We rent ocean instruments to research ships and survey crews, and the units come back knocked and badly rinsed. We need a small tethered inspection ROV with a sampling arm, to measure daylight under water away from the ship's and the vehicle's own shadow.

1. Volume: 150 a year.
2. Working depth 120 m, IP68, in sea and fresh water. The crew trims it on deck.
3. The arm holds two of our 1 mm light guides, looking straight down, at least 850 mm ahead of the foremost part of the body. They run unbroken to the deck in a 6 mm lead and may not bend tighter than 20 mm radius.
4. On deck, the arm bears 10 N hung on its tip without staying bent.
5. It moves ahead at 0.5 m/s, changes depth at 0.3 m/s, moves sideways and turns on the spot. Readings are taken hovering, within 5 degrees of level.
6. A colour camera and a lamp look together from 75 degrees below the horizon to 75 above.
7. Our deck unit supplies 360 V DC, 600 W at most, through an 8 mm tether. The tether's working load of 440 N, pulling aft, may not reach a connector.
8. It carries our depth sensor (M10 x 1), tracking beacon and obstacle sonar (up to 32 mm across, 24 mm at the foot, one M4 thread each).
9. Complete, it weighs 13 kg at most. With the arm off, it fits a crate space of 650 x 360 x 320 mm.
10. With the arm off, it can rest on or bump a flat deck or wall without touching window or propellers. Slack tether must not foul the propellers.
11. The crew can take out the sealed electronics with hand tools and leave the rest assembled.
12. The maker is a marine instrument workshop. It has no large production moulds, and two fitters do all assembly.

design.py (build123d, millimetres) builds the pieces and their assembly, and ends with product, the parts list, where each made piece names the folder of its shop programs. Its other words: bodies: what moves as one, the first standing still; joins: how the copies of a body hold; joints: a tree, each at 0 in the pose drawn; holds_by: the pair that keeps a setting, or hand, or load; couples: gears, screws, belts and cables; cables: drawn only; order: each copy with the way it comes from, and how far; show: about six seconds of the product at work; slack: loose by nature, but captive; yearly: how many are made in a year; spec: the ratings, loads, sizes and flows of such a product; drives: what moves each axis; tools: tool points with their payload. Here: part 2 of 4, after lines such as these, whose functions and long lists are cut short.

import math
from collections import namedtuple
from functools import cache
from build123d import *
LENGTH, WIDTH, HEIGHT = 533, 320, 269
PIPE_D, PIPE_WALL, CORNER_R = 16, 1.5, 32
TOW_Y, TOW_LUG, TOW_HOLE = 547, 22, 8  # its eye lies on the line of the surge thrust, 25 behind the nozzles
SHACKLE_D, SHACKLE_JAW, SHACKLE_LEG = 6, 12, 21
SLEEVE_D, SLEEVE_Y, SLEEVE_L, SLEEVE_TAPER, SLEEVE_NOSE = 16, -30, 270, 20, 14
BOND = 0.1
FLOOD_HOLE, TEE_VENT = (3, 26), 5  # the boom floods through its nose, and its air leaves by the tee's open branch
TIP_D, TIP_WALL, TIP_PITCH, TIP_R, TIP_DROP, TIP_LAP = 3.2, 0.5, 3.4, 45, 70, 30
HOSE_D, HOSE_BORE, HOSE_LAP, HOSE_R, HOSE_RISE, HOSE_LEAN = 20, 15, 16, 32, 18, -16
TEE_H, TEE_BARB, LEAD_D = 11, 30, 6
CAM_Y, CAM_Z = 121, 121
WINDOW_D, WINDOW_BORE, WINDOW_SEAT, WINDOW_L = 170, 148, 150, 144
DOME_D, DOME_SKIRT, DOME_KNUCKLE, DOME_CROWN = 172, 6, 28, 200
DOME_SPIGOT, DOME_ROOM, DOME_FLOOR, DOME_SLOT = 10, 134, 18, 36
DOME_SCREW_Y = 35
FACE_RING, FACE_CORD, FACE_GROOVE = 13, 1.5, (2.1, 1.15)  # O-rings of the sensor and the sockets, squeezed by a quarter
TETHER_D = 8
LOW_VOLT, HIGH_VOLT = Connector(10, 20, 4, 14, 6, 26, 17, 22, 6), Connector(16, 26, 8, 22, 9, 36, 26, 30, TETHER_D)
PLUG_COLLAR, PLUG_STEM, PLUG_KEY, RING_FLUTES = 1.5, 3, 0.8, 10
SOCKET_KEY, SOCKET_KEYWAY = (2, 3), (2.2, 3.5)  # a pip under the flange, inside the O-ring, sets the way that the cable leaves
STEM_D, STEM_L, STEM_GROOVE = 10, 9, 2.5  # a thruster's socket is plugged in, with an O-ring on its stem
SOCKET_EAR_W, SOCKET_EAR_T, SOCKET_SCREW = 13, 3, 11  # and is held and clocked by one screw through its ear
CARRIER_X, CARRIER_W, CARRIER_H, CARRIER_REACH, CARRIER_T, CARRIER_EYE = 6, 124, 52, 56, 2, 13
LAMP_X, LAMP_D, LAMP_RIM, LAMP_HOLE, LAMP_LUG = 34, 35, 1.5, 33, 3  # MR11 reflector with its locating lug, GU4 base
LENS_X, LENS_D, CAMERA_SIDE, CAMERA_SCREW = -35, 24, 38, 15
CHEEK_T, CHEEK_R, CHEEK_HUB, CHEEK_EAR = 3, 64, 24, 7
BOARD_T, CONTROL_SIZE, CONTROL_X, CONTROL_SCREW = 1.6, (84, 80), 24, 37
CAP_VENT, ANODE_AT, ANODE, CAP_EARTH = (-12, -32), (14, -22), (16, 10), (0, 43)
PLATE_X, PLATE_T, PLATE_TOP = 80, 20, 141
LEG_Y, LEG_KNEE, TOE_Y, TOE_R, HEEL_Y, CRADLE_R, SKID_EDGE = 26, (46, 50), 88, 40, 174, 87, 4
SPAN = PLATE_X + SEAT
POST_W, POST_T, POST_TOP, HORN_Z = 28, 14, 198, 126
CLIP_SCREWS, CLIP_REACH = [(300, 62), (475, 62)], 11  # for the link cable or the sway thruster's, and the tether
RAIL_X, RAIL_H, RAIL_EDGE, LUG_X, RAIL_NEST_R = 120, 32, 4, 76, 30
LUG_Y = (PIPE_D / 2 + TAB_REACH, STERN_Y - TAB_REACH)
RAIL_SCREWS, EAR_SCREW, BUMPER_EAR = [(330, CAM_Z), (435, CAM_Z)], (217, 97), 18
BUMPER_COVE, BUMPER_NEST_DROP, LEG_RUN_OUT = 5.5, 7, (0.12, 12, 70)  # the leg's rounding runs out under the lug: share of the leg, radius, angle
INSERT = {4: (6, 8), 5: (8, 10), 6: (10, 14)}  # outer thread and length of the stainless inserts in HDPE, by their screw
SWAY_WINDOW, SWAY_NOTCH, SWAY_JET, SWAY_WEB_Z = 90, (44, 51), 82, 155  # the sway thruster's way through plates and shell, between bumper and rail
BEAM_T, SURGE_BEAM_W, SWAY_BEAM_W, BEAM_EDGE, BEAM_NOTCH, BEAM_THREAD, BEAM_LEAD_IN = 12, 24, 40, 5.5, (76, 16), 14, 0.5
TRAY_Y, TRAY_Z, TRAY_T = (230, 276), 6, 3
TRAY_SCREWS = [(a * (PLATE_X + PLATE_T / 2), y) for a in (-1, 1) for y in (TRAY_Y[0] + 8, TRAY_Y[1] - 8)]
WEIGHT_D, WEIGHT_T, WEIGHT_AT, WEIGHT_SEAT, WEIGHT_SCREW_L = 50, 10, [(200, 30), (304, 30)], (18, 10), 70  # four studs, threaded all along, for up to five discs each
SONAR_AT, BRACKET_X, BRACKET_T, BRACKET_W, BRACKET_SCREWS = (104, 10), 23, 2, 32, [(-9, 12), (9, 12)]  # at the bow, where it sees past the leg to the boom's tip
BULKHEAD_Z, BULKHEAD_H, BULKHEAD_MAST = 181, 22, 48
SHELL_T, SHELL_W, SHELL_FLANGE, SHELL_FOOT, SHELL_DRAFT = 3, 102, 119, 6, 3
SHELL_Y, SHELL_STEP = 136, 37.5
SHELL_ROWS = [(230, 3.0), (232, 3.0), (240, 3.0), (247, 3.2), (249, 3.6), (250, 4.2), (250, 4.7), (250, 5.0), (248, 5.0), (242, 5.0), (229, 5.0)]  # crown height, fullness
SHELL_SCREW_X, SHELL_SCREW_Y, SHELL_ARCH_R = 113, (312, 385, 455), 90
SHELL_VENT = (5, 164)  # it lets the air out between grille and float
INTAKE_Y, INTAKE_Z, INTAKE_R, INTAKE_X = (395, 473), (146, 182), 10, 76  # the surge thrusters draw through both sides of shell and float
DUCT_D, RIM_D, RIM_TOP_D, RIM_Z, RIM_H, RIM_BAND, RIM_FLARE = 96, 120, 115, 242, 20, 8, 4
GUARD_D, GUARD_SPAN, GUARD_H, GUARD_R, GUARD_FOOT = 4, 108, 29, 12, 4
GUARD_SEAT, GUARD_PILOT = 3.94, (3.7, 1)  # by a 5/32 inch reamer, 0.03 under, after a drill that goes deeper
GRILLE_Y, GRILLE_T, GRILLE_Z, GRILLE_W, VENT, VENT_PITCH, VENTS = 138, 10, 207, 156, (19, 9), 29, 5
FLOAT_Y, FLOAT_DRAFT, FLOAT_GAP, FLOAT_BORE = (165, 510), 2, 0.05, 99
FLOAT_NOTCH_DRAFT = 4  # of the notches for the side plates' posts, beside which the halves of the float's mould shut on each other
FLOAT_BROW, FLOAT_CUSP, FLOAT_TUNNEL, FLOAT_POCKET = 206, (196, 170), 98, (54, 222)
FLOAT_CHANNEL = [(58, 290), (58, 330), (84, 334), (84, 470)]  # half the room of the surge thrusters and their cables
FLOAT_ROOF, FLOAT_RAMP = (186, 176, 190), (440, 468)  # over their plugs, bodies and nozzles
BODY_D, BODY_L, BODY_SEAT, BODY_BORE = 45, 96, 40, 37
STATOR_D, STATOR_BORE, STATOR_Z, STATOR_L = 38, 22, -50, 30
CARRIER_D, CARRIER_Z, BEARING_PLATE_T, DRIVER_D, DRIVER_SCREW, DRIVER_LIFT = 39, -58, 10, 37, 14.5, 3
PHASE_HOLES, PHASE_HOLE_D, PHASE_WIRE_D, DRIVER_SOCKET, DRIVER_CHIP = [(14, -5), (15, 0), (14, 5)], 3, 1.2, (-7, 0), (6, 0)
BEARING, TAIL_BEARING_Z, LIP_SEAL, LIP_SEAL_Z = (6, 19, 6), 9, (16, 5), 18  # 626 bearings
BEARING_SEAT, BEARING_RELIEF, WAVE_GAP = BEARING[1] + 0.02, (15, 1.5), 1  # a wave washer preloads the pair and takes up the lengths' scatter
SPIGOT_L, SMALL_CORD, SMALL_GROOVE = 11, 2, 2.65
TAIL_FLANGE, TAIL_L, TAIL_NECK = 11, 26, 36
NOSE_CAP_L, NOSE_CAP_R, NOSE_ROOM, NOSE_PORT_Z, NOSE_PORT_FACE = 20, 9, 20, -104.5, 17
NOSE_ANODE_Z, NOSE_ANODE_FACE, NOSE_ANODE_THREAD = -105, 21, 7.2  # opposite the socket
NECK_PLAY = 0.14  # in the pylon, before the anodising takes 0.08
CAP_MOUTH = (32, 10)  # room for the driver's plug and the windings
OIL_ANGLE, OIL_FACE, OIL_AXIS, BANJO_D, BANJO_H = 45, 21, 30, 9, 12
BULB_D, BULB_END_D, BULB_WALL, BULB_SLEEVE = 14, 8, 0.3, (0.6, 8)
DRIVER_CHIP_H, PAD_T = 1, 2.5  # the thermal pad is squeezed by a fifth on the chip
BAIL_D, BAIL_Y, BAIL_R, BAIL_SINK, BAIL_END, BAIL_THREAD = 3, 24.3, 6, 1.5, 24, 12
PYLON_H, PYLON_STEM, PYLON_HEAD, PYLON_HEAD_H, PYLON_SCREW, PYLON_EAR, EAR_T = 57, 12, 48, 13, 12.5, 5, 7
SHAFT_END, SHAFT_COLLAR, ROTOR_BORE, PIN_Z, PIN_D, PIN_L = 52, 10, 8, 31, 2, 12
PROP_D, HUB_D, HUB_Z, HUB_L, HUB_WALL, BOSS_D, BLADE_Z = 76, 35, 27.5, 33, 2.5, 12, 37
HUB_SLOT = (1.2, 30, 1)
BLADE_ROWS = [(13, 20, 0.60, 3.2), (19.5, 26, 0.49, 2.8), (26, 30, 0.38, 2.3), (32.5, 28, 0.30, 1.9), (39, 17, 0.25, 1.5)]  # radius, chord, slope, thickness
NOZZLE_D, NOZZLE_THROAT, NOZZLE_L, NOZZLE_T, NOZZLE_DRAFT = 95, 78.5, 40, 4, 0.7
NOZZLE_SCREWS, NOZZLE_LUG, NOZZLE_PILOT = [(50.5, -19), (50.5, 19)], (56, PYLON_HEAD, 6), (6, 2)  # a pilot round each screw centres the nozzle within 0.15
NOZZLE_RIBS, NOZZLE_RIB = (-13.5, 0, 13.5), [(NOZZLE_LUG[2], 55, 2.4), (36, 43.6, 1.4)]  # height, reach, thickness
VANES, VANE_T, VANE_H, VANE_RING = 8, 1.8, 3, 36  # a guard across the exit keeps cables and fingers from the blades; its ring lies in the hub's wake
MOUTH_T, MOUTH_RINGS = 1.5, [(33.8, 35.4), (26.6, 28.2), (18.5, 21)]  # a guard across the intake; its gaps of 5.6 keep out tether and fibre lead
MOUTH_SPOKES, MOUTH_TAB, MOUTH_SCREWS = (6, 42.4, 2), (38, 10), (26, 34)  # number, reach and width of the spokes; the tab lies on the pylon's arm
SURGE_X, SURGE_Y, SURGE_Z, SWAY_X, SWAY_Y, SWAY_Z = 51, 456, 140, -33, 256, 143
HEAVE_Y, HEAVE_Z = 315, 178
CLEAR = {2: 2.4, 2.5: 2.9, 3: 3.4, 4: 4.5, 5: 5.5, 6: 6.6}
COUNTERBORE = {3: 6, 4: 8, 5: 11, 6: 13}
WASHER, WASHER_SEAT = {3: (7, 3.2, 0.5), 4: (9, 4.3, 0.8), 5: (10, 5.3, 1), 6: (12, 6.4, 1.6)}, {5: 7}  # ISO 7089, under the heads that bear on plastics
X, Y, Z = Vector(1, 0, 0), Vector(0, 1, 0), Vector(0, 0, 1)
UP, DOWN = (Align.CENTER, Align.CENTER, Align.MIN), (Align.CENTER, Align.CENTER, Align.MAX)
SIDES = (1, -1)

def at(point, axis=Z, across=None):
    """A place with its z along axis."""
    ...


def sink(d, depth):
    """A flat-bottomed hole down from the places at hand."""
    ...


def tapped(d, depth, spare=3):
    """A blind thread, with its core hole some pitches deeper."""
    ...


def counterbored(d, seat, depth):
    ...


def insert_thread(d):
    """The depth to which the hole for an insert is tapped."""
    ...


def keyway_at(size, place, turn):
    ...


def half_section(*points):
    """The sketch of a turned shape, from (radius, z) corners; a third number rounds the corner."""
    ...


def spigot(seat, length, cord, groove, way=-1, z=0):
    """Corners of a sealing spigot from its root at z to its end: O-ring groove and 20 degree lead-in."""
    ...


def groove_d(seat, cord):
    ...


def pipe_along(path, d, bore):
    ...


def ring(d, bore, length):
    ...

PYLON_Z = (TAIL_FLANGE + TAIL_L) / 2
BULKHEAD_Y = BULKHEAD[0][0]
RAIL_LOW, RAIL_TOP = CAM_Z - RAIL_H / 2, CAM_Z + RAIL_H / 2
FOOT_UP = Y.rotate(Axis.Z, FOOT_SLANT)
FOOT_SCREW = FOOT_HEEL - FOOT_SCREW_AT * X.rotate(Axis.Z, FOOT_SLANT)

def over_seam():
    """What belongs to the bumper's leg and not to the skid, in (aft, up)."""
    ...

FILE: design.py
RAIL_INNER = PLATE_X + PLATE_T
RAIL_NEST_X = WINDOW_L / 2 + DOME_SLOT
DOME_SCREWS = [(CAM_Y + s * DOME_SCREW_Y, CAM_Z) for s in SIDES]
EAR_X, RAIL_Y = RAIL_X - WASHER_SEAT[5], SWAY_Y + SWAY_JET / 2


def bumper_arm():
    """The lug and the arm that lies in the dome's slot, in (aft, up)."""
    with BuildSketch() as arm:
        with Locations((LUG_Y[0], CAM_Z)):
            Circle(RAIL_H / 2)
            Rectangle(EAR_SCREW[0] + BUMPER_EAR / 2 - LUG_Y[0], RAIL_H, align=(Align.MIN, Align.CENTER))
        with Locations((SWAY_Y, SWAY_Z)):
            Circle(SWAY_JET / 2, mode=Mode.SUBTRACT)
    return arm.sketch


def bumper_side():
    """The bumper's whole outline: arm, leg and ear."""
    with BuildSketch() as side:
        with BuildLine():
            ThreePointArc((LEG_Y, RAIL_LOW), LEG_KNEE, (TOE_Y, 0))
            Polyline((TOE_Y, 0), (CAM_Y, CAM_Z), (LEG_Y, CAM_Z), (LEG_Y, RAIL_LOW))
        make_face()
        add(over_seam(), mode=Mode.INTERSECT)
        with Locations((CAM_Y, CAM_Z)):
            Circle(CRADLE_R, mode=Mode.SUBTRACT)
            Rectangle(2 * CRADLE_R + 4, RAIL_H / 2, align=(Align.CENTER, Align.MAX))
        add(bumper_arm())
        with Locations(EAR_SCREW):
            Circle(BUMPER_EAR / 2)
            Rectangle(BUMPER_EAR, RAIL_LOW - EAR_SCREW[1], align=(Align.CENTER, Align.MIN))
        coves = [(LEG_Y, RAIL_LOW + 4), (LUG_Y[0], RAIL_LOW), (EAR_SCREW[0] - BUMPER_EAR / 2, RAIL_LOW)]
        fillet([side.vertices().sort_by_distance((*cove, 0))[0] for cove in coves], BUMPER_COVE)
    return side.sketch


def leg_edge():
    """The line along which the leg's edges are rounded, from under the lug to the sole."""
    share, radius, angle = LEG_RUN_OUT
    with BuildLine() as edge:
        front = ThreePointArc((LEG_Y, RAIL_LOW), LEG_KNEE, (TOE_Y, 0), mode=Mode.PRIVATE)
        add(front.trim(share, 1))
        JernArc(front @ share, -(front % share), radius, angle)
    return edge.wire()


def make_port_bumper():
    """Lug, arm and front leg in one. It stays on its dome, and comes out with the camera housing."""
    ends = leg_edge().vertices().sort_by(Axis.Y)
    with BuildPart() as rounding:
        with BuildSketch(Plane.YZ.offset(PLATE_X)):
            with BuildLine():
                add(leg_edge())
                Polyline(ends[-1], (ends[-1].X, HEIGHT), (SWAY_Y, HEIGHT), (SWAY_Y, 0), ends[0])
            make_face()
        extrude(amount=PLATE_T, dir=X)
        fillet(rounding.edges().filter_by(GeomType.CIRCLE), SKID_EDGE)
    with BuildPart() as arm:
        extrude(Plane.YZ.offset(LUG_X) * bumper_arm(), RAIL_X - LUG_X, dir=X)
        with BuildPart(mode=Mode.INTERSECT) as bar:
            with Locations((RAIL_X, 0, CAM_Z)):
                Box(RAIL_X, LENGTH, RAIL_H, align=(Align.MAX, Align.MIN, Align.CENTER))
            fillet(bar.edges().filter_by(Axis.Y).group_by(Axis.X)[-1], RAIL_EDGE)
    with BuildPart() as bumper:
        extrude(Plane.YZ.offset(PLATE_X) * bumper_side(), PLATE_T, dir=X)
        add(rounding.part, mode=Mode.INTERSECT)
        add(arm.part)
        with BuildPart():  # the ear
            extrude(Plane.YZ.offset(RAIL_INNER) * bumper_side(), EAR_X - RAIL_INNER, dir=X)
            with Locations((0, CAM_Y, 0)):
                Box(WIDTH, LENGTH, HEIGHT, align=(Align.MIN, Align.MIN, Align.MIN), mode=Mode.INTERSECT)
        with Locations((RAIL_INNER, CAM_Y, 0)):
            Box(RAIL_INNER, LENGTH, HEIGHT, align=(Align.MAX, Align.MIN, Align.MIN), mode=Mode.SUBTRACT)
        with BuildSketch(Plane.XY.offset(RAIL_LOW - BUMPER_NEST_DROP)):
            with Locations((RAIL_NEST_X, CAM_Y)):
                RectangleRounded(DOME_D, DOME_D + 4, RAIL_NEST_R, align=(Align.MAX, Align.CENTER))
        extrude(amount=HEIGHT, mode=Mode.SUBTRACT)
        with Locations(*[at((RAIL_X, y, z), X) for y, z in DOME_SCREWS]):
            counterbored(5, WASHER_SEAT[5], RAIL_X - RAIL_INNER)
        with Locations(at((EAR_X, *EAR_SCREW), X)):
            sink(INSERT[5][0], EAR_X - RAIL_INNER)
        with Locations(at((RAIL_X, LUG_Y[0], CAM_Z), X)):
            tapped(INSERT[6][0], insert_thread(6), 2)
        with Locations(at((PLATE_X + PLATE_T / 2, FOOT_SCREW.X, FOOT_SCREW.Y), (0, -FOOT_UP.X, -FOOT_UP.Y))):
            tapped(INSERT[4][0], insert_thread(4), 2)
    return bumper.part


def make_starboard_bumper():
    with BuildPart() as bumper:
        add(make_port_bumper())
        mirror(about=Plane.YZ, mode=Mode.REPLACE)
    return bumper.part


def make_port_rail():
    """The bumper rail behind the sway thruster, about z = 0. It carries the shell and takes the frame's rear tab."""
    with BuildPart() as rail:
        with Locations((RAIL_X, RAIL_Y, 0)):
            Box(RAIL_X - RAIL_INNER, LUG_Y[1] + RAIL_H / 2 - RAIL_Y, RAIL_H, align=(Align.MAX, Align.MIN, Align.CENTER))
        fillet(rail.edges().filter_by(Axis.Y).group_by(Axis.X)[-1], RAIL_EDGE)
        with BuildSketch(Plane.YZ):
            with Locations((LUG_Y[1], 0)):
                Rectangle(RAIL_H, RAIL_H + 2, align=(Align.MIN, Align.CENTER))
                Circle(RAIL_H / 2, mode=Mode.SUBTRACT)
        extrude(amount=RAIL_X, mode=Mode.SUBTRACT)
        with Locations(*[at((RAIL_X, y, z - CAM_Z), X) for y, z in RAIL_SCREWS]):
            sink(INSERT[5][0], RAIL_X - RAIL_INNER)
            sink(COUNTERBORE[5], WASHER_SEAT[5])
        with Locations(at((RAIL_X, LUG_Y[1], 0), X)):
            sink(INSERT[6][0], RAIL_X - RAIL_INNER)
        with Locations(*[(SHELL_SCREW_X, y, RAIL_H / 2) for y in SHELL_SCREW_Y]):
            tapped(INSERT[4][0], insert_thread(4))
    return rail.part


def make_starboard_rail():
    """It is fitted turned over."""
    with BuildPart() as rail:
        add(make_port_rail())
        mirror(about=Plane.XY, mode=Mode.REPLACE)
    return rail.part


def make_trim_weight():
    return ring(WEIGHT_D, CLEAR[6], WEIGHT_T)


MAST_SCREWS = [(s * PYLON_SCREW, HEAVE_Z + PYLON_Z - BULKHEAD_Z) for s in SIDES]
SURGE_SCREWS = [(a * SURGE_X + b * PYLON_SCREW, 0) for a in SIDES for b in SIDES]
SWAY_SCREWS = [(SWAY_X - PYLON_Z, b * PYLON_SCREW) for b in SIDES]


def end_screws(wide):
    """The threads in both ends of a cross member."""
    return [at((a * SPAN, b * (wide / 2 - BEAM_EDGE), BEAM_T / 2), a * X) for a in SIDES for b in SIDES]


def cross_member(outline, wide, pylon_screws):
    with BuildPart() as member:
        extrude(outline, BEAM_T, dir=Z)
        chamfer([edge for edge in member.edges() if abs(edge.center().X) > SPAN - 0.01], BEAM_LEAD_IN)
        with Locations(*[(x, y, BEAM_T) for x, y in pylon_screws]):
            sink(CLEAR[4], BEAM_T)
        with Locations(*end_screws(wide)):
            tapped(5, BEAM_THREAD)
    return member.part


def make_heave_bulkhead():
    """It bridges the surge thrusters; x runs across and y up."""
    with BuildSketch() as outline:
        Rectangle(2 * SPAN, BULKHEAD_H)
        Rectangle(BULKHEAD_MAST, MAST_SCREWS[0][1] + 10, align=(Align.CENTER, Align.MIN))
        fillet([v for v in outline.vertices() if abs(v.X) < PLATE_X], 6)
    return cross_member(outline.sketch, BULKHEAD_H, MAST_SCREWS)


def make_surge_beam():
    with BuildSketch() as outline:
        Rectangle(2 * SPAN, SURGE_BEAM_W)
    return cross_member(outline.sketch, SURGE_BEAM_W, SURGE_SCREWS)


def make_sway_beam():
    """It is notched for the heave thruster's plug."""
    with BuildSketch() as outline:
        Rectangle(2 * SPAN, SWAY_BEAM_W)
        with Locations((0, SWAY_BEAM_W / 2)):
            RectangleRounded(BEAM_NOTCH[0], 2 * BEAM_NOTCH[1], 8, mode=Mode.SUBTRACT)
    return cross_member(outline.sketch, SWAY_BEAM_W, SWAY_SCREWS)


def make_belly_tray():
    """It ties the skids, and leaves the trim weights and the heave thruster's wash free."""
    with BuildPart() as tray:
        with BuildSketch():
            with Locations((0, sum(TRAY_Y) / 2)):
                RectangleRounded(2 * RAIL_INNER, TRAY_Y[1] - TRAY_Y[0], 5)
            with Locations(*TRAY_SCREWS):
                Circle(CLEAR[5] / 2, mode=Mode.SUBTRACT)
        extrude(amount=TRAY_T)
    return tray.part


BRACKET_LEG, BRACKET_FOOT = BRACKET_SCREWS[0][1] + 7, BRACKET_X + 12


def make_beacon_bracket():
    """One carries the beacon, and one the sonar. The foot lies on z = 0, and the leg stands on x = 0 against the skid."""
    with BuildPart() as bracket:
        with BuildSketch(Plane.XZ):
            RectangleRounded(4 * BRACKET_FOOT, 4 * BRACKET_LEG, 2 * BRACKET_T, align=(Align.MIN, Align.MIN))
            with Locations((BRACKET_T, BRACKET_T)):
                RectangleRounded(4 * BRACKET_FOOT, 4 * BRACKET_LEG, BRACKET_T, align=(Align.MIN, Align.MIN), mode=Mode.SUBTRACT)
            Rectangle(BRACKET_FOOT, BRACKET_LEG, align=(Align.MIN, Align.MIN), mode=Mode.INTERSECT)
        extrude(amount=BRACKET_W / 2, both=True)
        with Locations(*[at((BRACKET_T, y, z), X) for y, z in BRACKET_SCREWS], (BRACKET_X, 0, BRACKET_T)):
            sink(CLEAR[4], BRACKET_T)
    return bracket.part


def shell_arch(row, wall):
    """Points across the shell at one row, wall outside its inner face, from the port foot over the crown."""
    crown, full = SHELL_ROWS[row]
    middle = min(max(row, 1), len(SHELL_ROWS) - 2)
    before, here, after = [high for high, _ in SHELL_ROWS[middle - 1:middle + 2]]
    slope = ((after - before) / 2 + (row - middle) * (after - 2 * here + before)) / SHELL_STEP
    foot, lean = RAIL_TOP + SHELL_FOOT, math.tan(math.radians(SHELL_DRAFT))
    rise = crown - SHELL_T - foot

    def inner(turn):
        size = (abs(math.cos(turn)) ** full + abs(math.sin(turn)) ** full) ** (-1 / full)
        high = rise * size * math.sin(turn)
        return Vector((SHELL_W - lean * high) * size * math.cos(turn), foot + high)

    points = []
    for turn in (k * math.pi / 24 for k in range(25)):
        way = (inner(min(turn + 1e-4, math.pi)) - inner(max(turn - 1e-4, 0))).normalized()
        out = Vector(way.Y, -way.X) if 0 < turn < math.pi - 1e-6 else Vector(math.cos(turn), 0)
        points.append(inner(turn) + out * wall * math.hypot(1, slope * out.Y * (inner(turn).Y - foot) / rise))
    return points


def shell_section(row, inside, outside, flange=SHELL_FLANGE):
    """The wall between two arches, with its flanges; with inside = None, all that lies under the outer arch."""
    y = SHELL_Y + row * SHELL_STEP
    with BuildSketch(Plane.XZ.offset(-y)) as section:
        with BuildLine():
            for wall in (inside, outside):
                if wall is not None:
                    arch = shell_arch(row, wall)
                    Spline(*arch)
                    for s, end in ((1, arch[0]), (-1, arch[-1])):
                        heel = (s * (SHELL_W + SHELL_FOOT), RAIL_TOP + wall)
                        RadiusArc(end, heel, -s * (SHELL_FOOT - wall))
                        Line(heel, (s * flange, RAIL_TOP + wall))
            low = RAIL_TOP + (-10 if inside is None else inside)
            for s in SIDES:
                Line((s * flange, low), (s * flange, RAIL_TOP + outside))
            if inside is None:
                Line((flange, low), (-flange, low))
        make_face()
    return section.sketch


GRILLE_SCREW_Y, GRILLE_SEAT = GRILLE_Y + GRILLE_T / 2, SHELL_ROWS[0][0] - 0.6


@cache
def make_top_shell():
    with BuildPart() as shell:
        loft([shell_section(row, 0, SHELL_T) for row in range(len(SHELL_ROWS))])
        with Locations((0, CAM_Y, CAM_Z)):
            Cylinder(SHELL_ARCH_R, WIDTH, rotation=(0, 90, 0), mode=Mode.SUBTRACT)
        with BuildSketch(Plane.YZ):  # for the sway thruster and the surge intakes
            with Locations((SWAY_Y, SWAY_Z)):
                Circle(SWAY_WINDOW / 2)
            with Locations((SWAY_Y, SWAY_WEB_Z)):
                Rectangle(SWAY_Y - CAM_Y, RAIL_H, align=(Align.MAX, Align.MAX))
            with Locations((INTAKE_Y[0], INTAKE_Z[0])):
                RectangleRounded(INTAKE_Y[1] - INTAKE_Y[0], INTAKE_Z[1] - INTAKE_Z[0], INTAKE_R, align=(Align.MIN, Align.MIN))
        extrude(amount=WIDTH / 2, both=True, mode=Mode.SUBTRACT)
        for y, d in ((HEAVE_Y, RIM_D + BOND), SHELL_VENT[::-1]):
            with Locations((0, y, HEIGHT)):
                sink(d, HEIGHT - GRILLE_Z)
        with Locations(*[(s * SHELL_SCREW_X, y, RAIL_TOP + 2 * SHELL_T) for s in SIDES for y in SHELL_SCREW_Y]):
            sink(CLEAR[4], 3 * SHELL_T)
        with Locations((0, GRILLE_SCREW_Y, HEIGHT)):
            sink(10, HEIGHT - GRILLE_SEAT)
            sink(CLEAR[4], HEIGHT - GRILLE_Z)
    return shell.part


def make_nose_grille():
    """x runs across, and y up."""
    with BuildPart() as grille:
        with BuildSketch():
            with BuildLine():
                arch = shell_arch(0, -FLOAT_GAP)
                Spline(*arch)
                Line(arch[-1], arch[0])
            make_face()
            with Locations((0, GRILLE_Z)):
                Rectangle(GRILLE_W, HEIGHT, align=(Align.CENTER, Align.MIN), mode=Mode.INTERSECT)
                with GridLocations(VENT_PITCH, 1, VENTS, 1):
                    RectangleRounded(VENT[0], 2 * VENT[1], 3.5, mode=Mode.SUBTRACT)
        extrude(amount=GRILLE_T, dir=Z)
        with Locations(at((0, HEIGHT, GRILLE_T / 2), Y)):
            sink(4, HEIGHT)
    return grille.part


def make_duct_rim():
    """Bonded into shell and float round the heave thruster."""
    r, bore, top = RIM_D / 2, DUCT_D / 2, RIM_TOP_D / 2
    with BuildPart() as rim:
        revolve(half_section((bore, 0), (r - 0.5, 0), (r, 0.5), (r, RIM_BAND), (top, RIM_H), (bore + 2, RIM_H), (bore, RIM_H - RIM_FLARE)))
        with Locations(*[(0, s * GUARD_SPAN / 2, RIM_H) for s in SIDES]):
            sink(GUARD_SEAT, RIM_H - GUARD_FOOT)
            sink(GUARD_PILOT[0], RIM_H - GUARD_FOOT + GUARD_PILOT[1])
    return rim.part


def make_duct_guard():
    with BuildLine(Plane.YZ) as path:
        FilletPolyline((GUARD_SPAN / 2, 0), (GUARD_SPAN / 2, GUARD_H), (-GUARD_SPAN / 2, GUARD_H), (-GUARD_SPAN / 2, 0), radius=GUARD_R)
    return pipe_along(path.wire(), GUARD_D, 0)


FLOAT_BASE, FLOAT_LEAN = PLATE_TOP + 1, math.tan(math.radians(FLOAT_DRAFT))


def under_float():
    """The room below the float, for camera housing, thrusters and bulkhead. No part of it holds air: each rises to the bow, the duct, an intake or the stern."""
    front, back, low, (ramp, stern), (plugs, bodies, nozzles) = FLOAT_Y[0] - 20, FLOAT_Y[1] + 20, CAM_Z - 10, FLOAT_RAMP, FLOAT_ROOF
    slot, posts, top, tunnel = BEAM_T / 2 + 1, POST_W / 2 + 1.5, POST_TOP + 1, FLOAT_TUNNEL / 2
    lean, rise = FLOAT_LEAN * (top - FLOAT_BASE), FLOAT_BASE - SWAY_Z + 6
    flare, side = math.tan(math.radians(FLOAT_NOTCH_DRAFT)) * (top - FLOAT_BASE), SHELL_FLANGE + 5
    with BuildPart() as room:
        with BuildSketch(Plane.YZ):
            Polygon(
                (front, low), (back, low), (back, nozzles), (stern, nozzles), (stern - 8, FLOAT_BASE), (BULKHEAD_Y + slot + lean, FLOAT_BASE), (BULKHEAD_Y + slot, top),
                (BULKHEAD_Y - slot, top), (BULKHEAD_Y - slot - lean, FLOAT_BASE), (SWAY_Y + tunnel + 0.5, FLOAT_BASE), (SWAY_Y + math.sqrt(tunnel ** 2 - rise ** 2), SWAY_Z + rise),
                (SWAY_Y, FLOAT_CUSP[1]), FLOAT_CUSP, (FLOAT_Y[0], FLOAT_BROW), (front, FLOAT_BROW), align=None)
            with Locations((SWAY_Y, SWAY_Z)):
                Circle(tunnel)
        extrude(amount=side, both=True)
        with BuildPart() as channel:
            with BuildSketch(Plane.XY.offset(FLOAT_BASE)):
                Polygon(*FLOAT_CHANNEL, *[(-x, y) for x, y in FLOAT_CHANNEL[::-1]], align=None)
            extrude(amount=top - FLOAT_BASE, taper=FLOAT_DRAFT)
            with BuildSketch(Plane.YZ):
                Polygon((SWAY_Y, low), (back, low), (back, nozzles), (stern, nozzles), (ramp, bodies), (BULKHEAD_Y, bodies), (BULKHEAD_Y, plugs), (SWAY_Y, plugs), align=None)
            extrude(amount=SHELL_FLANGE, both=True, mode=Mode.INTERSECT)
        with BuildSketch(Plane.XY.offset(FLOAT_BASE)):
            with Locations(*[(s * (INTAKE_X + side) / 2, (BULKHEAD_Y + INTAKE_Y[1]) / 2) for s in SIDES]):
                Rectangle(side - INTAKE_X, INTAKE_Y[1] - BULKHEAD_Y + 1)
        extrude(amount=INTAKE_Z[1] - FLOAT_BASE, taper=FLOAT_DRAFT)
        with BuildSketch(Plane.XY.offset(FLOAT_BASE)):
            with Locations(*[(s * (PLATE_X + SHELL_FLANGE) / 2, BULKHEAD_Y) for s in SIDES]):
                Rectangle(SHELL_FLANGE - PLATE_X + 2 * (flare + 1), 2 * (posts + flare))
        extrude(amount=top - FLOAT_BASE, taper=FLOAT_NOTCH_DRAFT)
        with BuildSketch(Plane.XY.offset(bodies)):
            with Locations((0, HEAVE_Y)):
                Rectangle(FLOAT_POCKET[0], BULKHEAD_Y + posts - HEAVE_Y, align=(Align.CENTER, Align.MIN))
        extrude(amount=FLOAT_POCKET[1] - bodies, taper=FLOAT_DRAFT)
        with Locations((0, HEAVE_Y, RIM_Z)):
            Cone(FLOAT_BORE / 2 + FLOAT_LEAN * (RIM_Z - bodies), FLOAT_BORE / 2, RIM_Z - bodies, align=DOWN)
    return room.part


@cache
def make_float():
    """Bonded into the shell."""
    with BuildPart() as block:
        loft([shell_section(row, None, -FLOAT_GAP) for row in range(len(SHELL_ROWS))])
        with BuildSketch(Plane.XY.offset(FLOAT_BASE)):
            with Locations((0, sum(FLOAT_Y) / 2)):
                Rectangle(2 * SHELL_FLANGE, FLOAT_Y[1] - FLOAT_Y[0])
        extrude(amount=HEIGHT - FLOAT_BASE, taper=FLOAT_DRAFT, mode=Mode.INTERSECT)
        add(under_float(), mode=Mode.SUBTRACT)
        with Locations((0, HEAVE_Y, RIM_Z)):
            Cone((RIM_D + BOND) / 2, (RIM_D + BOND) / 2 + FLOAT_LEAN * RIM_H, RIM_H, align=UP, mode=Mode.SUBTRACT)
    return block.part


# ---------------------------------------------------------------- Thruster
STATOR_SEAT = STATOR_D + 0.06
NOSE_Z = -BODY_L - NOSE_CAP_L
TAIL_OIL_Z, NOSE_OIL_Z = TAIL_FLANGE / 2, -BODY_L - 6


def make_motor_tube():
    r, seat, deep = BODY_D / 2, BODY_SEAT / 2, SPIGOT_L + 1
    with BuildPart() as tube:
        revolve(half_section(
            (r, -0.4), (r - 0.4, 0), (seat + 0.55, 0), (seat, -1.5), (seat, -deep), (STATOR_SEAT / 2, -deep - 1.5), (STATOR_SEAT / 2, STATOR_Z),
            (BODY_BORE / 2, STATOR_Z), (BODY_BORE / 2, CARRIER_Z), (CARRIER_D / 2, CARRIER_Z), (CARRIER_D / 2, deep + 1 - BODY_L), (seat, deep - BODY_L),
            (seat, 1.5 - BODY_L), (seat + 0.55, -BODY_L), (r - 0.4, -BODY_L), (r, 0.4 - BODY_L)))
    return tube.part


def make_tail_cap():
    """Its oil port looks along x."""
    r, neck, seat, seal = BODY_D / 2, (TAIL_NECK - NECK_PLAY) / 2, BEARING_SEAT / 2, LIP_SEAL[0] / 2
    mouth, deep = CAP_MOUTH[0] / 2, CAP_MOUTH[1]
    bearing_end, seal_end = TAIL_BEARING_Z + BEARING[2] + WAVE_GAP, LIP_SEAL_Z + LIP_SEAL[1]
    with BuildPart() as cap:
        revolve(half_section(
            *spigot(BODY_SEAT, SPIGOT_L, SMALL_CORD, SMALL_GROOVE), (mouth, -SPIGOT_L), (mouth, deep - SPIGOT_L), (seat + 2, deep - SPIGOT_L),
            (seat + 2, TAIL_BEARING_Z - 2), (seat, TAIL_BEARING_Z - 0.5), (seat, bearing_end),
            (seal + 0.4, bearing_end), (seal, bearing_end + 1), (seal, seal_end), (4.5, seal_end), (4.5, TAIL_L), (neck - 0.8, TAIL_L), (neck, TAIL_L - 0.8), (neck, TAIL_FLANGE), (r, TAIL_FLANGE), (r, 0)))
        with Locations(at((r + 1, 0, TAIL_OIL_Z), X)):
            sink(BANJO_D + 1, r + 1 - OIL_FACE)
            sink(5, r + 1 - seat)
    return cap.part


def radial(angle, r, z):
    """A place on the thruster's side, with its z outward and its x toward the propeller."""
    return Rot(0, 0, angle) * at((r, 0, z), X, Z)


def make_nose_cap():
    r, room = BODY_D / 2, NOSE_ROOM / 2
    with BuildPart() as cap:
        revolve(half_section((0, NOSE_Z), (r, NOSE_Z, NOSE_CAP_R), (r, -BODY_L), *spigot(BODY_SEAT, SPIGOT_L, SMALL_CORD, SMALL_GROOVE, 1, -BODY_L), (room, SPIGOT_L - BODY_L), (room, NOSE_Z + 5), (0, NOSE_Z + 5)))
        with Locations((0, 0, SPIGOT_L - BODY_L)):
            sink(*CAP_MOUTH)
        with Locations((0, 0, NOSE_Z + BAIL_SINK)):
            Box(BAIL_D + 0.4, BODY_D, BAIL_D, align=DOWN, mode=Mode.SUBTRACT)  # the bail's groove
        with BuildSketch(Plane.YZ.offset(NOSE_PORT_FACE)):
            with Locations((-SOCKET_SCREW / 2, NOSE_PORT_Z)):
                SlotCenterToCenter(SOCKET_SCREW, SOCKET_EAR_W + 1)
        extrude(amount=r, mode=Mode.SUBTRACT)
        with Locations(radial(0, NOSE_PORT_FACE, NOSE_PORT_Z)):
            sink(STEM_D, NOSE_PORT_FACE - room / 2)
            with Locations((0, SOCKET_SCREW)):
                tapped(3, 8)
        with Locations(radial(180, r + 1, NOSE_ANODE_Z)):
            sink(ANODE[0] + 1, r + 1 - NOSE_ANODE_FACE)
        with Locations(radial(180, NOSE_ANODE_FACE, NOSE_ANODE_Z)):
            tapped(4, NOSE_ANODE_THREAD, 2)
        with Locations(radial(OIL_ANGLE, r + 1, NOSE_OIL_Z)):
            sink(BANJO_D + 1, r + 1 - OIL_FACE)
            sink(5, r + 3 - room)
    return cap.part

def make_bearing_plate():
    """It carries the front bearing, and holds and cools the driver board; z = 0 bears on the tube's shoulder.
    It is threaded onto the stator's leads outside the tube, slides in by hand, and is turned to them before its bond sets."""
    r, seat, floor = CARRIER_D / 2 - 0.03, BEARING_SEAT / 2, -BEARING[2] - BEARING_RELIEF[1]
    with BuildPart() as plate:
        revolve(half_section(
            (seat + 0.3, 0), (r - 0.4, 0), (r, -1), (r, -BEARING_PLATE_T), (PHASE_HOLE_D / 2, -BEARING_PLATE_T), (PHASE_HOLE_D / 2, floor),
            (BEARING_RELIEF[0] / 2, floor), (BEARING_RELIEF[0] / 2, -BEARING[2]), (seat, -BEARING[2]), (seat, -0.3)))
        with Locations(*PHASE_HOLES):
            sink(PHASE_HOLE_D, BEARING_PLATE_T)
        with Locations(*[(0, s * DRIVER_SCREW) for s in SIDES]):
            sink(2.5, BEARING_PLATE_T)
    return plate.part


SHAFT_START = CARRIER_Z - BEARING[2]


def make_motor_shaft(grinding_stock=0):
    """Its ends are ground to k5 for the bearings and the seal."""
    r, edge, rotor, rotor_end = BEARING[0] / 2 + grinding_stock, BEARING[0] / 2 - 0.4, ROTOR_BORE / 2 - 0.02, STATOR_Z + STATOR_L
    with BuildPart() as shaft:
        revolve(half_section(
            (0, SHAFT_START), (edge, SHAFT_START), (r, SHAFT_START + 0.4), (r, CARRIER_Z), (rotor - 0.3, CARRIER_Z), (rotor, CARRIER_Z + 0.3), (rotor, rotor_end), (SHAFT_COLLAR / 2, rotor_end),
            (SHAFT_COLLAR / 2, TAIL_BEARING_Z), (r, TAIL_BEARING_Z), (r, SHAFT_END - 1), (edge, SHAFT_END), (0, SHAFT_END)))
        with Locations((0, 0, SHAFT_END)):
            tapped(3, 9)
        with Locations(at((0, r, PIN_Z), Y)):
            sink(PIN_D, 2 * r)
    return shaft.part


def make_pylon():
    """A collar on the tail cap's neck, with two ears for the bail and the arm that carries thruster and nozzle."""
    thick, head = TAIL_L - TAIL_FLANGE, PYLON_H - PYLON_HEAD_H
    with BuildPart() as pylon:
        with BuildSketch(Plane.XY.offset(TAIL_FLANGE)) as outline:
            Circle(BODY_D / 2 - 1.5)
            Rectangle(PYLON_H, PYLON_STEM, align=(Align.MIN, Align.CENTER))
            with Locations((head, 0)):
                Rectangle(PYLON_HEAD_H, PYLON_HEAD, align=(Align.MIN, Align.CENTER))
            fillet([v for v in outline.vertices() if abs(abs(v.Y) - PYLON_STEM / 2) < 0.01 and v.X < head + 0.01], 5.5)
            fillet([v for v in outline.vertices() if abs(abs(v.Y) - PYLON_HEAD / 2) < 0.01], 1.5)
        extrude(amount=thick)
        with BuildSketch(Plane.XY.offset(TAIL_FLANGE)) as ears:
            Circle(BODY_D / 2 - 1.5)
            SlotCenterToCenter(2 * BAIL_Y, 2 * PYLON_EAR, rotation=90)
            fillet([v for v in ears.vertices() if abs(abs(v.X) - PYLON_EAR) < 0.01 and abs(v.Y) < BAIL_Y - 1], 3.5)
        extrude(amount=EAR_T)
        with Locations((0, 0, TAIL_L)):
            sink(TAIL_NECK, thick)
            with Locations(*[(0, s * BAIL_Y) for s in SIDES]):
                sink(CLEAR[3], thick)
            with Locations(*NOZZLE_SCREWS):
                sink(3, thick)
                sink(NOZZLE_PILOT[0], NOZZLE_PILOT[1] + 0.3)
            with Locations(*[(x, 0) for x in MOUTH_SCREWS]):
                tapped(3, 7.5)
        with Locations(*[at((PYLON_H, s * PYLON_SCREW, PYLON_Z), X) for s in SIDES]):
            tapped(4, 9.5)
    return pylon.part


BAIL_Z = NOSE_Z + BAIL_SINK - BAIL_D / 2


def make_bail():
    with BuildLine(Plane.YZ) as path:
        FilletPolyline((BAIL_Y, BAIL_END), (BAIL_Y, BAIL_Z), (-BAIL_Y, BAIL_Z), (-BAIL_Y, BAIL_END), radius=BAIL_R)
    return pipe_along(path.wire(), BAIL_D, 0)


def nozzle_wall(offset):
    """Mouth, throat and exit of the nozzle's wall, offset outward from the wetted face."""
    bell, draft = (NOZZLE_D - NOZZLE_THROAT) / 2, math.tan(math.radians(NOZZLE_DRAFT))
    throat = NOZZLE_THROAT / 2 + offset
    return (NOZZLE_D / 2 - offset * draft, offset), (throat, bell), (throat - (NOZZLE_L - bell) * draft, NOZZLE_L), bell - offset


def make_nozzle():
    with BuildPart() as nozzle:
        with BuildSketch(Plane.XZ):
            with BuildLine():
                inner, outer = nozzle_wall(0), nozzle_wall(NOZZLE_T)
                for mouth, throat, end, bell in (inner, outer):
                    RadiusArc(mouth, throat, bell)
                    Line(throat, end)
                Line(inner[0], outer[0])
                Line(inner[2], outer[2])
            make_face()
        revolve()
        with BuildSketch(Plane.XY.offset(NOZZLE_L)):
            Circle((VANE_RING + VANE_T) / 2)
            Circle((VANE_RING - VANE_T) / 2, mode=Mode.SUBTRACT)
            with PolarLocations(0, VANES):
                Rectangle((NOZZLE_THROAT + NOZZLE_T) / 2, VANE_T, align=(Align.MIN, Align.CENTER))
        extrude(amount=-VANE_H)
        reach, wide, thick = NOZZLE_LUG
        with BuildPart():
            with BuildSketch():
                with Locations((reach, 0)):
                    RectangleRounded(NOZZLE_D / 2, wide, 3, align=(Align.MAX, Align.CENTER))
            extrude(amount=thick, taper=1)
            Cylinder(NOZZLE_D / 2 - 1, NOZZLE_T, align=UP, mode=Mode.SUBTRACT)
            Cylinder(NOZZLE_THROAT / 2 + NOZZLE_T, thick, align=UP, mode=Mode.SUBTRACT)
        for y in NOZZLE_RIBS:  # from the lug up the wall
            start = math.sqrt((NOZZLE_THROAT / 2 + NOZZLE_T / 2) ** 2 - y * y)
            for z, out, rib in NOZZLE_RIB:
                with BuildSketch(Plane.XY.offset(z)):
                    with Locations((start, y)):
                        Rectangle(out - NOZZLE_THROAT / 2 - NOZZLE_T / 2, rib, align=(Align.MIN, Align.CENTER))
            loft()
        with Locations(*NOZZLE_SCREWS):
            Cone(NOZZLE_PILOT[0] / 2 - 0.1, NOZZLE_PILOT[0] / 2 - 0.05, NOZZLE_PILOT[1], align=DOWN)
            sink(CLEAR[3], NOZZLE_PILOT[1])
            Cone(CLEAR[3] / 2, CLEAR[3] / 2 + 0.1, thick, align=UP, mode=Mode.SUBTRACT)
    return nozzle.part


def make_intake_guard():
    """It is screwed to the pylon's arm, and the nozzle's bell keeps its spokes from lifting toward the blades."""
    spokes, reach, wide = MOUTH_SPOKES
    with BuildPart() as guard:
        with BuildSketch():
            for inner, outer in MOUTH_RINGS:
                Circle(outer)
                Circle(inner, mode=Mode.SUBTRACT)
            with PolarLocations(0, spokes):
                Rectangle(reach, wide, align=(Align.MIN, Align.CENTER))
            Rectangle(*MOUTH_TAB, align=(Align.MIN, Align.CENTER))
            Circle(MOUTH_RINGS[-1][0], mode=Mode.SUBTRACT)
            with Locations(*[(x, 0) for x in MOUTH_SCREWS]):
                Circle(CLEAR[3] / 2, mode=Mode.SUBTRACT)
        extrude(amount=MOUTH_T)
    return guard.part


def blade_section(radius, chord, slope, thick):
    """A lens with blunt edges, pitched about the blade's radius."""
    land = 0.4
    with BuildSketch(Plane.YZ.offset(radius)) as section:
        with BuildLine():
            for s in SIDES:
                ThreePointArc((-chord / 2, BLADE_Z - slope * chord / 2 + s * land), (0, BLADE_Z + s * thick / 2), (chord / 2, BLADE_Z + slope * chord / 2 + s * land))
                Line((s * chord / 2, BLADE_Z + s * slope * chord / 2 - land), (s * chord / 2, BLADE_Z + s * slope * chord / 2 + land))
        make_face()
    return section.sketch


def hub_body(wall):
    """The hub's outside, or with a wall the room in it."""
    r, top = HUB_D / 2 - wall, HUB_Z + HUB_L - wall
    with BuildPart() as hub:
        with BuildSketch(Plane.XZ):
            with BuildLine():
                if wall:
                    Polyline((0, top), (0, HUB_Z - 1), (r - 0.2, HUB_Z - 1), (r - 0.5, top - r + 0.5))
                else:
                    Polyline((0, top), (0, HUB_Z), (r - 0.15, HUB_Z), (r, BLADE_Z), (r - 0.15, top - r + 0.15))
                RadiusArc((r - (0.5 if wall else 0.15), top - r + (0.5 if wall else 0.15)), (0, top), -(r - (0.5 if wall else 0.15)))
            make_face()
        revolve()
    return hub.part


PROP_SEAT, PROP_BORE = SHAFT_END + HUB_WALL, BEARING[0] + 0.05


@cache
def make_propeller():
    top = HUB_Z + HUB_L
    with BuildPart() as blade:
        loft([blade_section(*row) for row in BLADE_ROWS])
        Cylinder(PROP_D / 2, top, align=UP, mode=Mode.INTERSECT)
    with BuildPart() as slot:
        with Locations((0, 0, top + 1)):
            Box(*HUB_SLOT[:2], HUB_D / 2, align=DOWN)
        with Locations((0, 0, -HUB_SLOT[2])):
            add(hub_body(0), mode=Mode.SUBTRACT)
    with BuildPart() as prop:
        add(hub_body(0))
        with PolarLocations(0, 2):
            add(blade.part)
        add(hub_body(HUB_WALL), mode=Mode.SUBTRACT)
        add(slot.part, mode=Mode.SUBTRACT)
        with Locations((0, 0, HUB_Z)):
            Cone(BOSS_D / 2 - 0.5, BOSS_D / 2, HUB_L - HUB_WALL, align=UP)
            Cylinder(PROP_BORE / 2, SHAFT_END - HUB_Z, align=UP, mode=Mode.SUBTRACT)
        with BuildSketch(Plane.XZ):  # the drive pin's slot
            with Locations((0, (HUB_Z + PIN_Z) / 2 - 0.5)):
                SlotCenterToCenter(PIN_Z - HUB_Z + 1, PIN_D + 0.1, rotation=90)
        extrude(amount=BOSS_D, both=True, mode=Mode.SUBTRACT)
        with Locations((0, 0, top)):
            sink(6.5, top - PROP_SEAT)
            sink(CLEAR[3], top - SHAFT_END)
    return prop.part


def make_left_propeller():
    """Its torque cancels that of the right-hand one beside it."""
    with BuildPart() as prop:
        add(make_propeller())
        mirror(about=Plane.YZ, mode=Mode.REPLACE)
    return prop.part


def make_driver_board():
    with BuildPart() as laminate:
        with BuildSketch():
            Circle(DRIVER_D / 2)
            with Locations(*[(0, s * DRIVER_SCREW) for s in SIDES]):
                Circle(1.35, mode=Mode.SUBTRACT)
            with Locations(*PHASE_HOLES):
                Circle(PHASE_WIRE_D / 2 + 0.05, mode=Mode.SUBTRACT)
        extrude(amount=BOARD_T)
    return laminate.part


# ---------------------------------------------------------------- Bought parts
CAP_HEAD = {2: (3.8, 1.5), 2.5: (4.5, 2), 3: (5.5, 2.5), 4: (7, 3), 5: (8.5, 4), 6: (10, 5)}
BUTTON_HEAD = {3: (5.7, 1.65, 2), 4: (7.6, 2.2, 2.5), 5: (9.5, 2.75, 3), 6: (10.5, 3.3, 4)}


def screw(d, length, head, key, top):
    with BuildPart() as part:
        revolve(half_section((0, -length), (0.39 * d, -length), (d / 2, 0.11 * d - length), (d / 2, 0), *head, (0, top)))
        with BuildSketch(Plane.XY.offset(top)):
            RegularPolygon(key / 2, 6, major_radius=False)
        extrude(amount=-0.55 * (top or d), mode=Mode.SUBTRACT)
    return part.part


@cache
def cap_screw(d, length):
    across, key = CAP_HEAD[d]
    return screw(d, length, [(across / 2, 0), (across / 2, 0.9 * d), (across / 2 - 0.08 * d, d)], key, d)


@cache
def button_screw(d, length):
    across, high, key = BUTTON_HEAD[d]
    return screw(d, length, [(across / 2, 0), (across / 2, 0.15 * high), (0.45 * across, 0.4 * high), (0.62 * key, high)], key, high)


def hex_screw(d, length, flats, high):
    with BuildPart() as part:
        revolve(half_section((0, -length), (0.39 * d, -length), (d / 2, 0.11 * d - length), (d / 2, 0), (0, 0)))
        with BuildSketch():
            RegularPolygon(flats / 2, 6, major_radius=False)
        extrude(amount=high)
    return part.part


def set_screw(d, length):
    return screw(d, length, [], d / 2, 0)


def hexagon(flats, high, bore):
    with BuildPart() as part:
        with BuildSketch():
            RegularPolygon(flats / 2, 6, major_radius=False)
            Circle(bore / 2, mode=Mode.SUBTRACT)
        extrude(amount=high)
    return part.part


def lock_nut(d, flats, thread_h, high):
    with BuildPart() as nut:
        add(hexagon(flats, thread_h, d))
        add(ring(flats - 0.4, d, high))
    return nut.part


def dowel(d, length):
    with BuildPart() as pin:
        Cylinder(d / 2, length, align=UP)
        chamfer(pin.edges().filter_by(GeomType.CIRCLE), d / 10)
    return pin.part


def torus(bore, cord):
    with BuildPart() as part:
        Torus((bore + cord) / 2, cord / 2)
    return part.part


def o_ring(seat, cord):
    return torus(groove_d(seat, cord), cord)


def turned(*points):
    with BuildPart() as part:
        revolve(half_section(*points))
    return part.part


def plug_axis(size):
    """How far a plug's cable stands off the face that its socket sits on."""
    return size.neck + size.lock_l + PLUG_STEM + size.cable / 2 + 2


def keyed_insert(size, play):
    with BuildPart() as insert:
        d_shaft(size.lock - 5 - 2 * play, (size.lock - 5) / 2 - PLUG_KEY - play, size.lock_l - 10 * play)
    return insert.part


def make_socket(size, length):
    """A bulkhead socket with a groove for its O-ring, and its pip toward x."""
    inner, top, r = size.thread / 2 + 1.5, size.neck + size.lock_l, size.flange / 2
    groove = [(inner, 0), (inner, FACE_GROOVE[1]), (inner + FACE_GROOVE[0], FACE_GROOVE[1]), (inner + FACE_GROOVE[0], 0)]
    with BuildPart() as socket:
        revolve(half_section((0, -length), (size.thread / 2, -length), (size.thread / 2, 0), *groove, (r, 0), (r, size.neck), (size.lock / 2, size.neck), (size.lock / 2, top), (0, top)))
        with Locations(keyway_at(size, (0, 0), 0)):
            Cylinder(SOCKET_KEY[0] / 2, SOCKET_KEY[1], align=DOWN)
        with Locations((0, 0, size.neck)):
            add(keyed_insert(size, 0), mode=Mode.SUBTRACT)
    return socket.part


STEM_RING, STEM_RING_Z = STEM_D - 2 * FACE_GROOVE[1], -SOCKET_EAR_T - STEM_GROOVE - FACE_GROOVE[0] / 2


def make_thruster_socket():
    """The origin is on top of its ear."""
    size, stem, end, half = LOW_VOLT, STEM_D / 2 - 0.07, -SOCKET_EAR_T - STEM_L, FACE_GROOVE[0] / 2
    groove = [(stem, STEM_RING_Z - half), (STEM_RING / 2, STEM_RING_Z - half), (STEM_RING / 2, STEM_RING_Z + half), (stem, STEM_RING_Z + half)]
    neck, top = SOCKET_EAR_W / 2, size.neck + size.lock_l
    with BuildPart() as socket:
        revolve(half_section((0, end), (stem - 0.5, end), (stem, end + 1), *groove, (stem, 0), (neck, 0), (neck, size.neck), (size.lock / 2, size.neck), (size.lock / 2, top), (0, top)))
        with BuildSketch():
            with Locations((0, -SOCKET_SCREW / 2)):
                SlotCenterToCenter(SOCKET_SCREW, SOCKET_EAR_W, rotation=90)
            with Locations((0, -SOCKET_SCREW)):
                Circle(CLEAR[3] / 2, mode=Mode.SUBTRACT)
        extrude(amount=-SOCKET_EAR_T)
        with Locations((0, 0, size.neck)):
            add(keyed_insert(size, 0), mode=Mode.SUBTRACT)
    return socket.part


def make_insert(d):
    """Its face is z = 0."""
    r, length = INSERT[d][0] / 2, INSERT[d][1]
    return turned((d / 2, 0), (r, 0), (r, 0.5 - length), (r - 0.5, -length), (d / 2, -length))


def make_plug(size):
    """A right-angle plug in its socket's place; its cable leaves along x."""
    seat, stem, collar, head, axis = size.neck + size.lock_l, (size.lock - 5) / 2, size.lock / 2 - 0.8, size.head / 2, plug_axis(size)
    top = 2 * axis - seat - PLUG_STEM
    with BuildPart() as plug:
        revolve(half_section((0, seat), (collar, seat), (collar, seat + PLUG_COLLAR), (stem, seat + PLUG_COLLAR), (stem, seat + PLUG_STEM), (head, seat + PLUG_STEM), (head, top, 1.5), (0, top)))
        with Locations((0, 0, size.neck + 0.5)):
            add(keyed_insert(size, 0.05))
        with Locations(at((0, 0, axis), X)):
            Cone(size.cable / 2 + 1.8, size.cable / 2 + 1.2, size.boot, align=UP)
    return plug.part


def make_lock_ring(size):
    """Captive on its plug, which it draws onto the socket."""
    low, lip, bore, r = size.neck + 1, size.neck + size.lock_l + PLUG_COLLAR, (size.lock - 5) / 2 + 0.2, size.ring / 2
    top = lip + PLUG_STEM - PLUG_COLLAR - 0.2
    with BuildPart() as nut:
        revolve(half_section((size.lock / 2, low), (r - 1, low), (r, low + 1), (r, top - 1), (r - 1, top), (bore, top), (bore, lip), (size.lock / 2, lip)))
        with PolarLocations(r + 1, RING_FLUTES):
            Cylinder(2.2, 2 * top, mode=Mode.SUBTRACT)
    return nut.part


def make_cable_clip(d):
    """A P-clip on z = 0 round its screw; the cable runs along y."""
    with BuildPart() as clip:
        with BuildSketch(Plane.XZ):
            with Locations((CLIP_REACH, d / 2 + 1)):
                Circle(d / 2 + 1)
            with Locations((CLIP_REACH, 0)):
                Rectangle(CLIP_REACH + 5, 2, align=(Align.MAX, Align.MIN))
            with Locations((CLIP_REACH, d / 2 + 1)):
                Circle(d / 2, mode=Mode.SUBTRACT)
        extrude(amount=4.5, both=True)
        Cylinder(CLEAR[4] / 2, 6, mode=Mode.SUBTRACT)
    return clip.part


def make_stator():
    inner, outer = STATOR_BORE / 2, STATOR_D / 2
    return turned((inner, 0), (inner + 1, 0), (inner + 1, -5, 2), (outer - 1.5, -5, 2), (outer - 1.5, 0), (outer, 0), (outer, STATOR_L), (outer - 1.5, STATOR_L), (outer - 1.5, STATOR_L + 5, 2), (inner + 1, STATOR_L + 5, 2), (inner + 1, STATOR_L), (inner, STATOR_L))


def make_wave_washer():
    """Free height 1.8, 25 N as fitted."""
    r, high, thick = BEARING[1] / 2 - 0.1, WAVE_GAP + 0.2, 0.2
    with BuildPart() as washer:
        with BuildSketch(Plane.XZ):
            with BuildLine():
                for z in (0, -thick):
                    ThreePointArc((-r - 0.1, z), (0, z + thick - high), (r + 0.1, z))
                for s in SIDES:
                    Line((s * (r + 0.1), 0), (s * (r + 0.1), -thick))
            make_face()
        extrude(amount=BEARING[1], both=True)
        Cylinder(r, 3 * high, mode=Mode.INTERSECT)
        Cylinder(r - 1.9, 3 * high, mode=Mode.SUBTRACT)
    return washer.part


def make_thermal_pad():
    with BuildPart() as pad:
        Box(7, 5, PAD_T, align=DOWN)
    return pad.part


def make_grommet(hole):
    r = hole / 2 + 0.05
    return turned((r - 1.5, -1.2), (r + 1.5, -1.2, 0.8), (r + 1.5, 0), (r, 0), (r, CHEEK_T), (r - 0.6, CHEEK_T + 1), (r - 1.5, CHEEK_T + 1))


def make_lip_seal():
    """One sprung lip faces the oil, and one the sea."""
    r, w = LIP_SEAL[0] / 2, LIP_SEAL[1]
    half = [(r, 0), (r - 1.2, 0), (r - 1.2, 1.9), (4.6, 1.9), (4.6, 0.3), (3.6, 0.3), (2.85, 1), (3.6, 2)]
    return turned(*half, *[(radius, w - z) for radius, z in half[::-1]])


BARB = (BANJO_D / 2 + 3, BANJO_D / 2 + 14)


def make_banjo():
    """Its barb points along x."""
    with BuildPart() as banjo:
        Cylinder(BANJO_D / 2, BANJO_H, align=UP)
        with Locations(at((0, 0, OIL_AXIS - OIL_FACE), X)):
            Cylinder(2.5, BARB[1], align=UP)
            Cylinder(1.25, BARB[1], align=UP, mode=Mode.SUBTRACT)
        Cylinder(2.75, BANJO_H, align=UP, mode=Mode.SUBTRACT)
    return banjo.part


def make_banjo_bolt():
    with BuildPart() as bolt:
        add(button_screw(5, 18))
        with Locations((0, 0, -1.5)):
            sink(2, 17)
        with Locations((0, 0, OIL_AXIS - OIL_FACE - BANJO_H)):
            Cylinder(0.75, 6, rotation=(0, 90, 0), mode=Mode.SUBTRACT)
    return bolt.part


BULB_L = TAIL_OIL_Z - NOSE_OIL_Z - 2 * BARB[0]


def make_oil_bulb():
    """Blown thin and filled to two thirds, it lies slack: 2 ml either way take under 0.01 bar. Drawn round"""
    half, end, fat = BULB_L / 2, BULB_END_D / 2, BULB_D / 2
    outside = [(end, -half), (end, 18 - half, 8), (fat, 27 - half, 14), (fat, half - 27, 14), (end, half - 18, 8), (end, half)]
    inside = [(end - 1.5, -half), (end - 1.5, 16 - half), (end - BULB_WALL, 19 - half), (fat - BULB_WALL, 27.1 - half, 14 - BULB_WALL)]
    return turned(*outside, *[(p[0], -p[1], *p[2:]) for p in inside], *inside[::-1])


def make_ear_clip():
    with BuildPart() as clip:
        with BuildSketch():
            Circle(BULB_END_D / 2 + 0.7)
            Rectangle(BULB_END_D / 2 + 3, 3.5, align=(Align.MIN, Align.CENTER))
            Circle(BULB_END_D / 2, mode=Mode.SUBTRACT)
        extrude(amount=6)
    return clip.part


def strap(circles, wide, tail=0):
    """A cable tie drawn tight round (x, y, radius) circles, with its head at -x and its tail along y."""
    with BuildSketch() as loop:
        for x, y, r in circles:
            with Locations((x, y)):
                Circle(r + 0.03)
        if len(circles) > 1:
            make_hull()
    with BuildPart() as tie:
        with BuildSketch():
            offset(loop.sketch, 1.1)
            with Locations((-circles[0][2] - 2.5, 0)):
                Rectangle(4, 5)
                if tail:
                    Rectangle(1.1, tail, rotation=20, align=(Align.CENTER, Align.MIN))
            add(loop.sketch, mode=Mode.SUBTRACT)
        extrude(amount=wide / 2, both=True)
    return tie.part


def make_tip_sleeve():
    with BuildPart() as sleeve:
        with BuildSketch():
            SlotCenterToCenter(TIP_PITCH, TIP_D + 2.2)
            with GridLocations(TIP_PITCH, 1, 2, 1):
                Circle(TIP_D / 2, mode=Mode.SUBTRACT)
        extrude(amount=3, both=True)
    return sleeve.part


def make_fibre_hose():
    with BuildLine(Plane.YZ) as path:
        FilletPolyline((0, 0), (HOSE_LAP + HOSE_R, 0), (HOSE_LAP + HOSE_R, HOSE_R + HOSE_RISE), radius=HOSE_R)
    return pipe_along(path.wire(), HOSE_D, HOSE_BORE)


def make_hose_tee():
    """The large barb points down, the small one along x."""
    with BuildPart() as tee:
        revolve(half_section((0, -14), (SLEEVE_D / 2, -14), (SLEEVE_D / 2, 0), (10.5, 0), (10.5, 2 * TEE_H, 5), (0, 2 * TEE_H)))
        with Locations(at((0, 0, TEE_H), X)):
            Cylinder(7.5, 32)
            Cylinder(4.5, TEE_BARB, align=UP)
            Cylinder(LEAD_D / 2 + 0.3, TEE_BARB, align=UP, mode=Mode.SUBTRACT)
        with Locations((0, 0, TEE_H + 4)):
            sink(12, TEE_H + 18)
        with Locations(at((-16, 0, TEE_H + 1.5), -X)):
            sink(TEE_VENT, 16)
    return tee.part


def lead_path():
    with BuildLine(Plane.XZ) as path:
        Line((0, 0), (0, 14))
        JernArc((0, 14), (0, 1), 26, -42)
    return path.wire()


def make_lead_hose():
    return pipe_along(lead_path(), 12, 9)


def make_lead_clip():
    with BuildPart() as clip:
        with BuildSketch():
            for x, d in ((0, PIPE_D), (PIPE_D / 2 + LEAD_D / 2 + 1.5, LEAD_D)):
                with Locations((x, 0)):
                    Circle(d / 2 + 1.5)
            for x, d in ((0, PIPE_D), (PIPE_D / 2 + LEAD_D / 2 + 1.5, LEAD_D)):
                with Locations((x, 0)):
                    Circle(d / 2, mode=Mode.SUBTRACT)
            with Locations((PIPE_D / 2 + 0.75, 0)):
                Rectangle(1.4, 5)
        extrude(amount=5, both=True)
    return clip.part


Grip = namedtuple("Grip", "cable rope eye length turn")  # turn: where its noose lies on the shackle's bow
TETHER_GRIP, LEAD_GRIP, GRIP_SLOPE = Grip(TETHER_D, 3, 50, 70, 0), Grip(LEAD_D, 2, 35, 45, 60), 20
SHACKLE_R = (SHACKLE_JAW + SHACKLE_D) / 2


def make_grip(size):
    """A braided stocking along z on a rope, with its noose round the x axis."""
    noose = (SHACKLE_D + size.rope) / 2 + 0.4
    with BuildPart() as grip:
        with Locations(at((0, 0, 0), X)):
            Torus(noose, size.rope / 2)
        with Locations((0, 0, noose)):
            Cylinder(size.rope / 2 - 0.1, size.eye, align=UP)
        with Locations((0, (size.cable + size.rope) / 2, size.eye)):
            add(ring(size.cable + size.rope, size.cable, size.length))
    return grip.part


def make_shackle():
    """Its pin lies along x and is screwed into the eye at -x; the bow points along z."""
    with BuildLine(Plane.XZ) as path:
        Line((SHACKLE_R, 0), (SHACKLE_R, SHACKLE_LEG))
        RadiusArc((SHACKLE_R, SHACKLE_LEG), (-SHACKLE_R, SHACKLE_LEG), -SHACKLE_R)
        Line((-SHACKLE_R, SHACKLE_LEG), (-SHACKLE_R, 0))
    with BuildPart() as shackle:
        add(pipe_along(path.wire(), SHACKLE_D - 0.2, 0))
        for s, hole in zip(SIDES, (SHACKLE_D + 0.3, SHACKLE_D)):
            with Locations(at((s * SHACKLE_R, 0, 0), X)):
                Cylinder(SHACKLE_D, SHACKLE_D)
                Cylinder(hole / 2, SHACKLE_D, mode=Mode.SUBTRACT)
    return shackle.part


def make_shackle_pin():
    with BuildPart() as pin:
        Cylinder(SHACKLE_D / 2, SHACKLE_JAW + 2 * SHACKLE_D, align=DOWN)
        Cylinder(SHACKLE_D - 1, 2, align=UP)
        Box(SHACKLE_D + 1, 2.5, 8, align=UP)
        with Locations(at((0, 0, 5.5), Y)):
            Cylinder(1, SHACKLE_D, mode=Mode.SUBTRACT)  # for the seizing wire
    return pin.part


def make_tow_bush():
    """It insulates the shackle's pin from the post, and leaves it loose."""
    bore, r = SHACKLE_D / 2 + 0.3, TOW_HOLE / 2 + 0.03
    return turned((bore, 1), (6, 1), (6, 0), (r, 0), (r, -3.5), (r - 0.3, -3.9), (bore, -3.9))


def make_lamp():
    with BuildPart() as lamp:
        with BuildSketch(Plane.XZ):
            with BuildLine():
                Polyline((6, -20), (5, -28), (0, -28), (0, -6), (2.5, -8), (2.5, -17))
                RadiusArc((2.5, -17), (14.5, LAMP_RIM), -24)
                Polyline((14.5, LAMP_RIM), (LAMP_D / 2, LAMP_RIM), (LAMP_D / 2, 0), (16, 0))
                RadiusArc((16, 0), (6, -20), 30)
            make_face()
        revolve()
        with Locations((0, LAMP_D / 2 - 1.3)):
            Box(LAMP_LUG, 2.4, CARRIER_T, align=DOWN)
        with Locations(*[(s * 2, 0, -28) for s in SIDES]):
            Cylinder(0.5, 6, align=DOWN)
    return lamp.part


def make_lamp_socket():
    with BuildPart() as holder:
        Cylinder(8.5, 10, align=DOWN)
        with Locations(*[(s * 2, 0) for s in SIDES]):
            sink(1, 7)
    return holder.part


def make_camera():
    with BuildPart() as camera:
        with BuildSketch():
            RectangleRounded(CAMERA_SIDE, CAMERA_SIDE, 3)
        extrude(amount=-30)
        revolve(half_section((0, 0), (LENS_D / 2, 0), (LENS_D / 2, 13, 1), (LENS_D / 2 - 2, 13), (6, 9), (3, 10.5), (0, 11)))
        with Locations(*[(s * CAMERA_SCREW, s * CAMERA_SCREW) for s in SIDES]):
            sink(3, 7)
    return camera.part


def d_shaft(d, flat, length, mode=Mode.ADD):
    Cylinder(d / 2, length, align=UP, mode=mode)
    with Locations((0, flat)):
        Box(d, d / 2 - flat, length, align=(Align.CENTER, Align.MIN, Align.MIN), mode=Mode.SUBTRACT if mode == Mode.ADD else Mode.ADD)
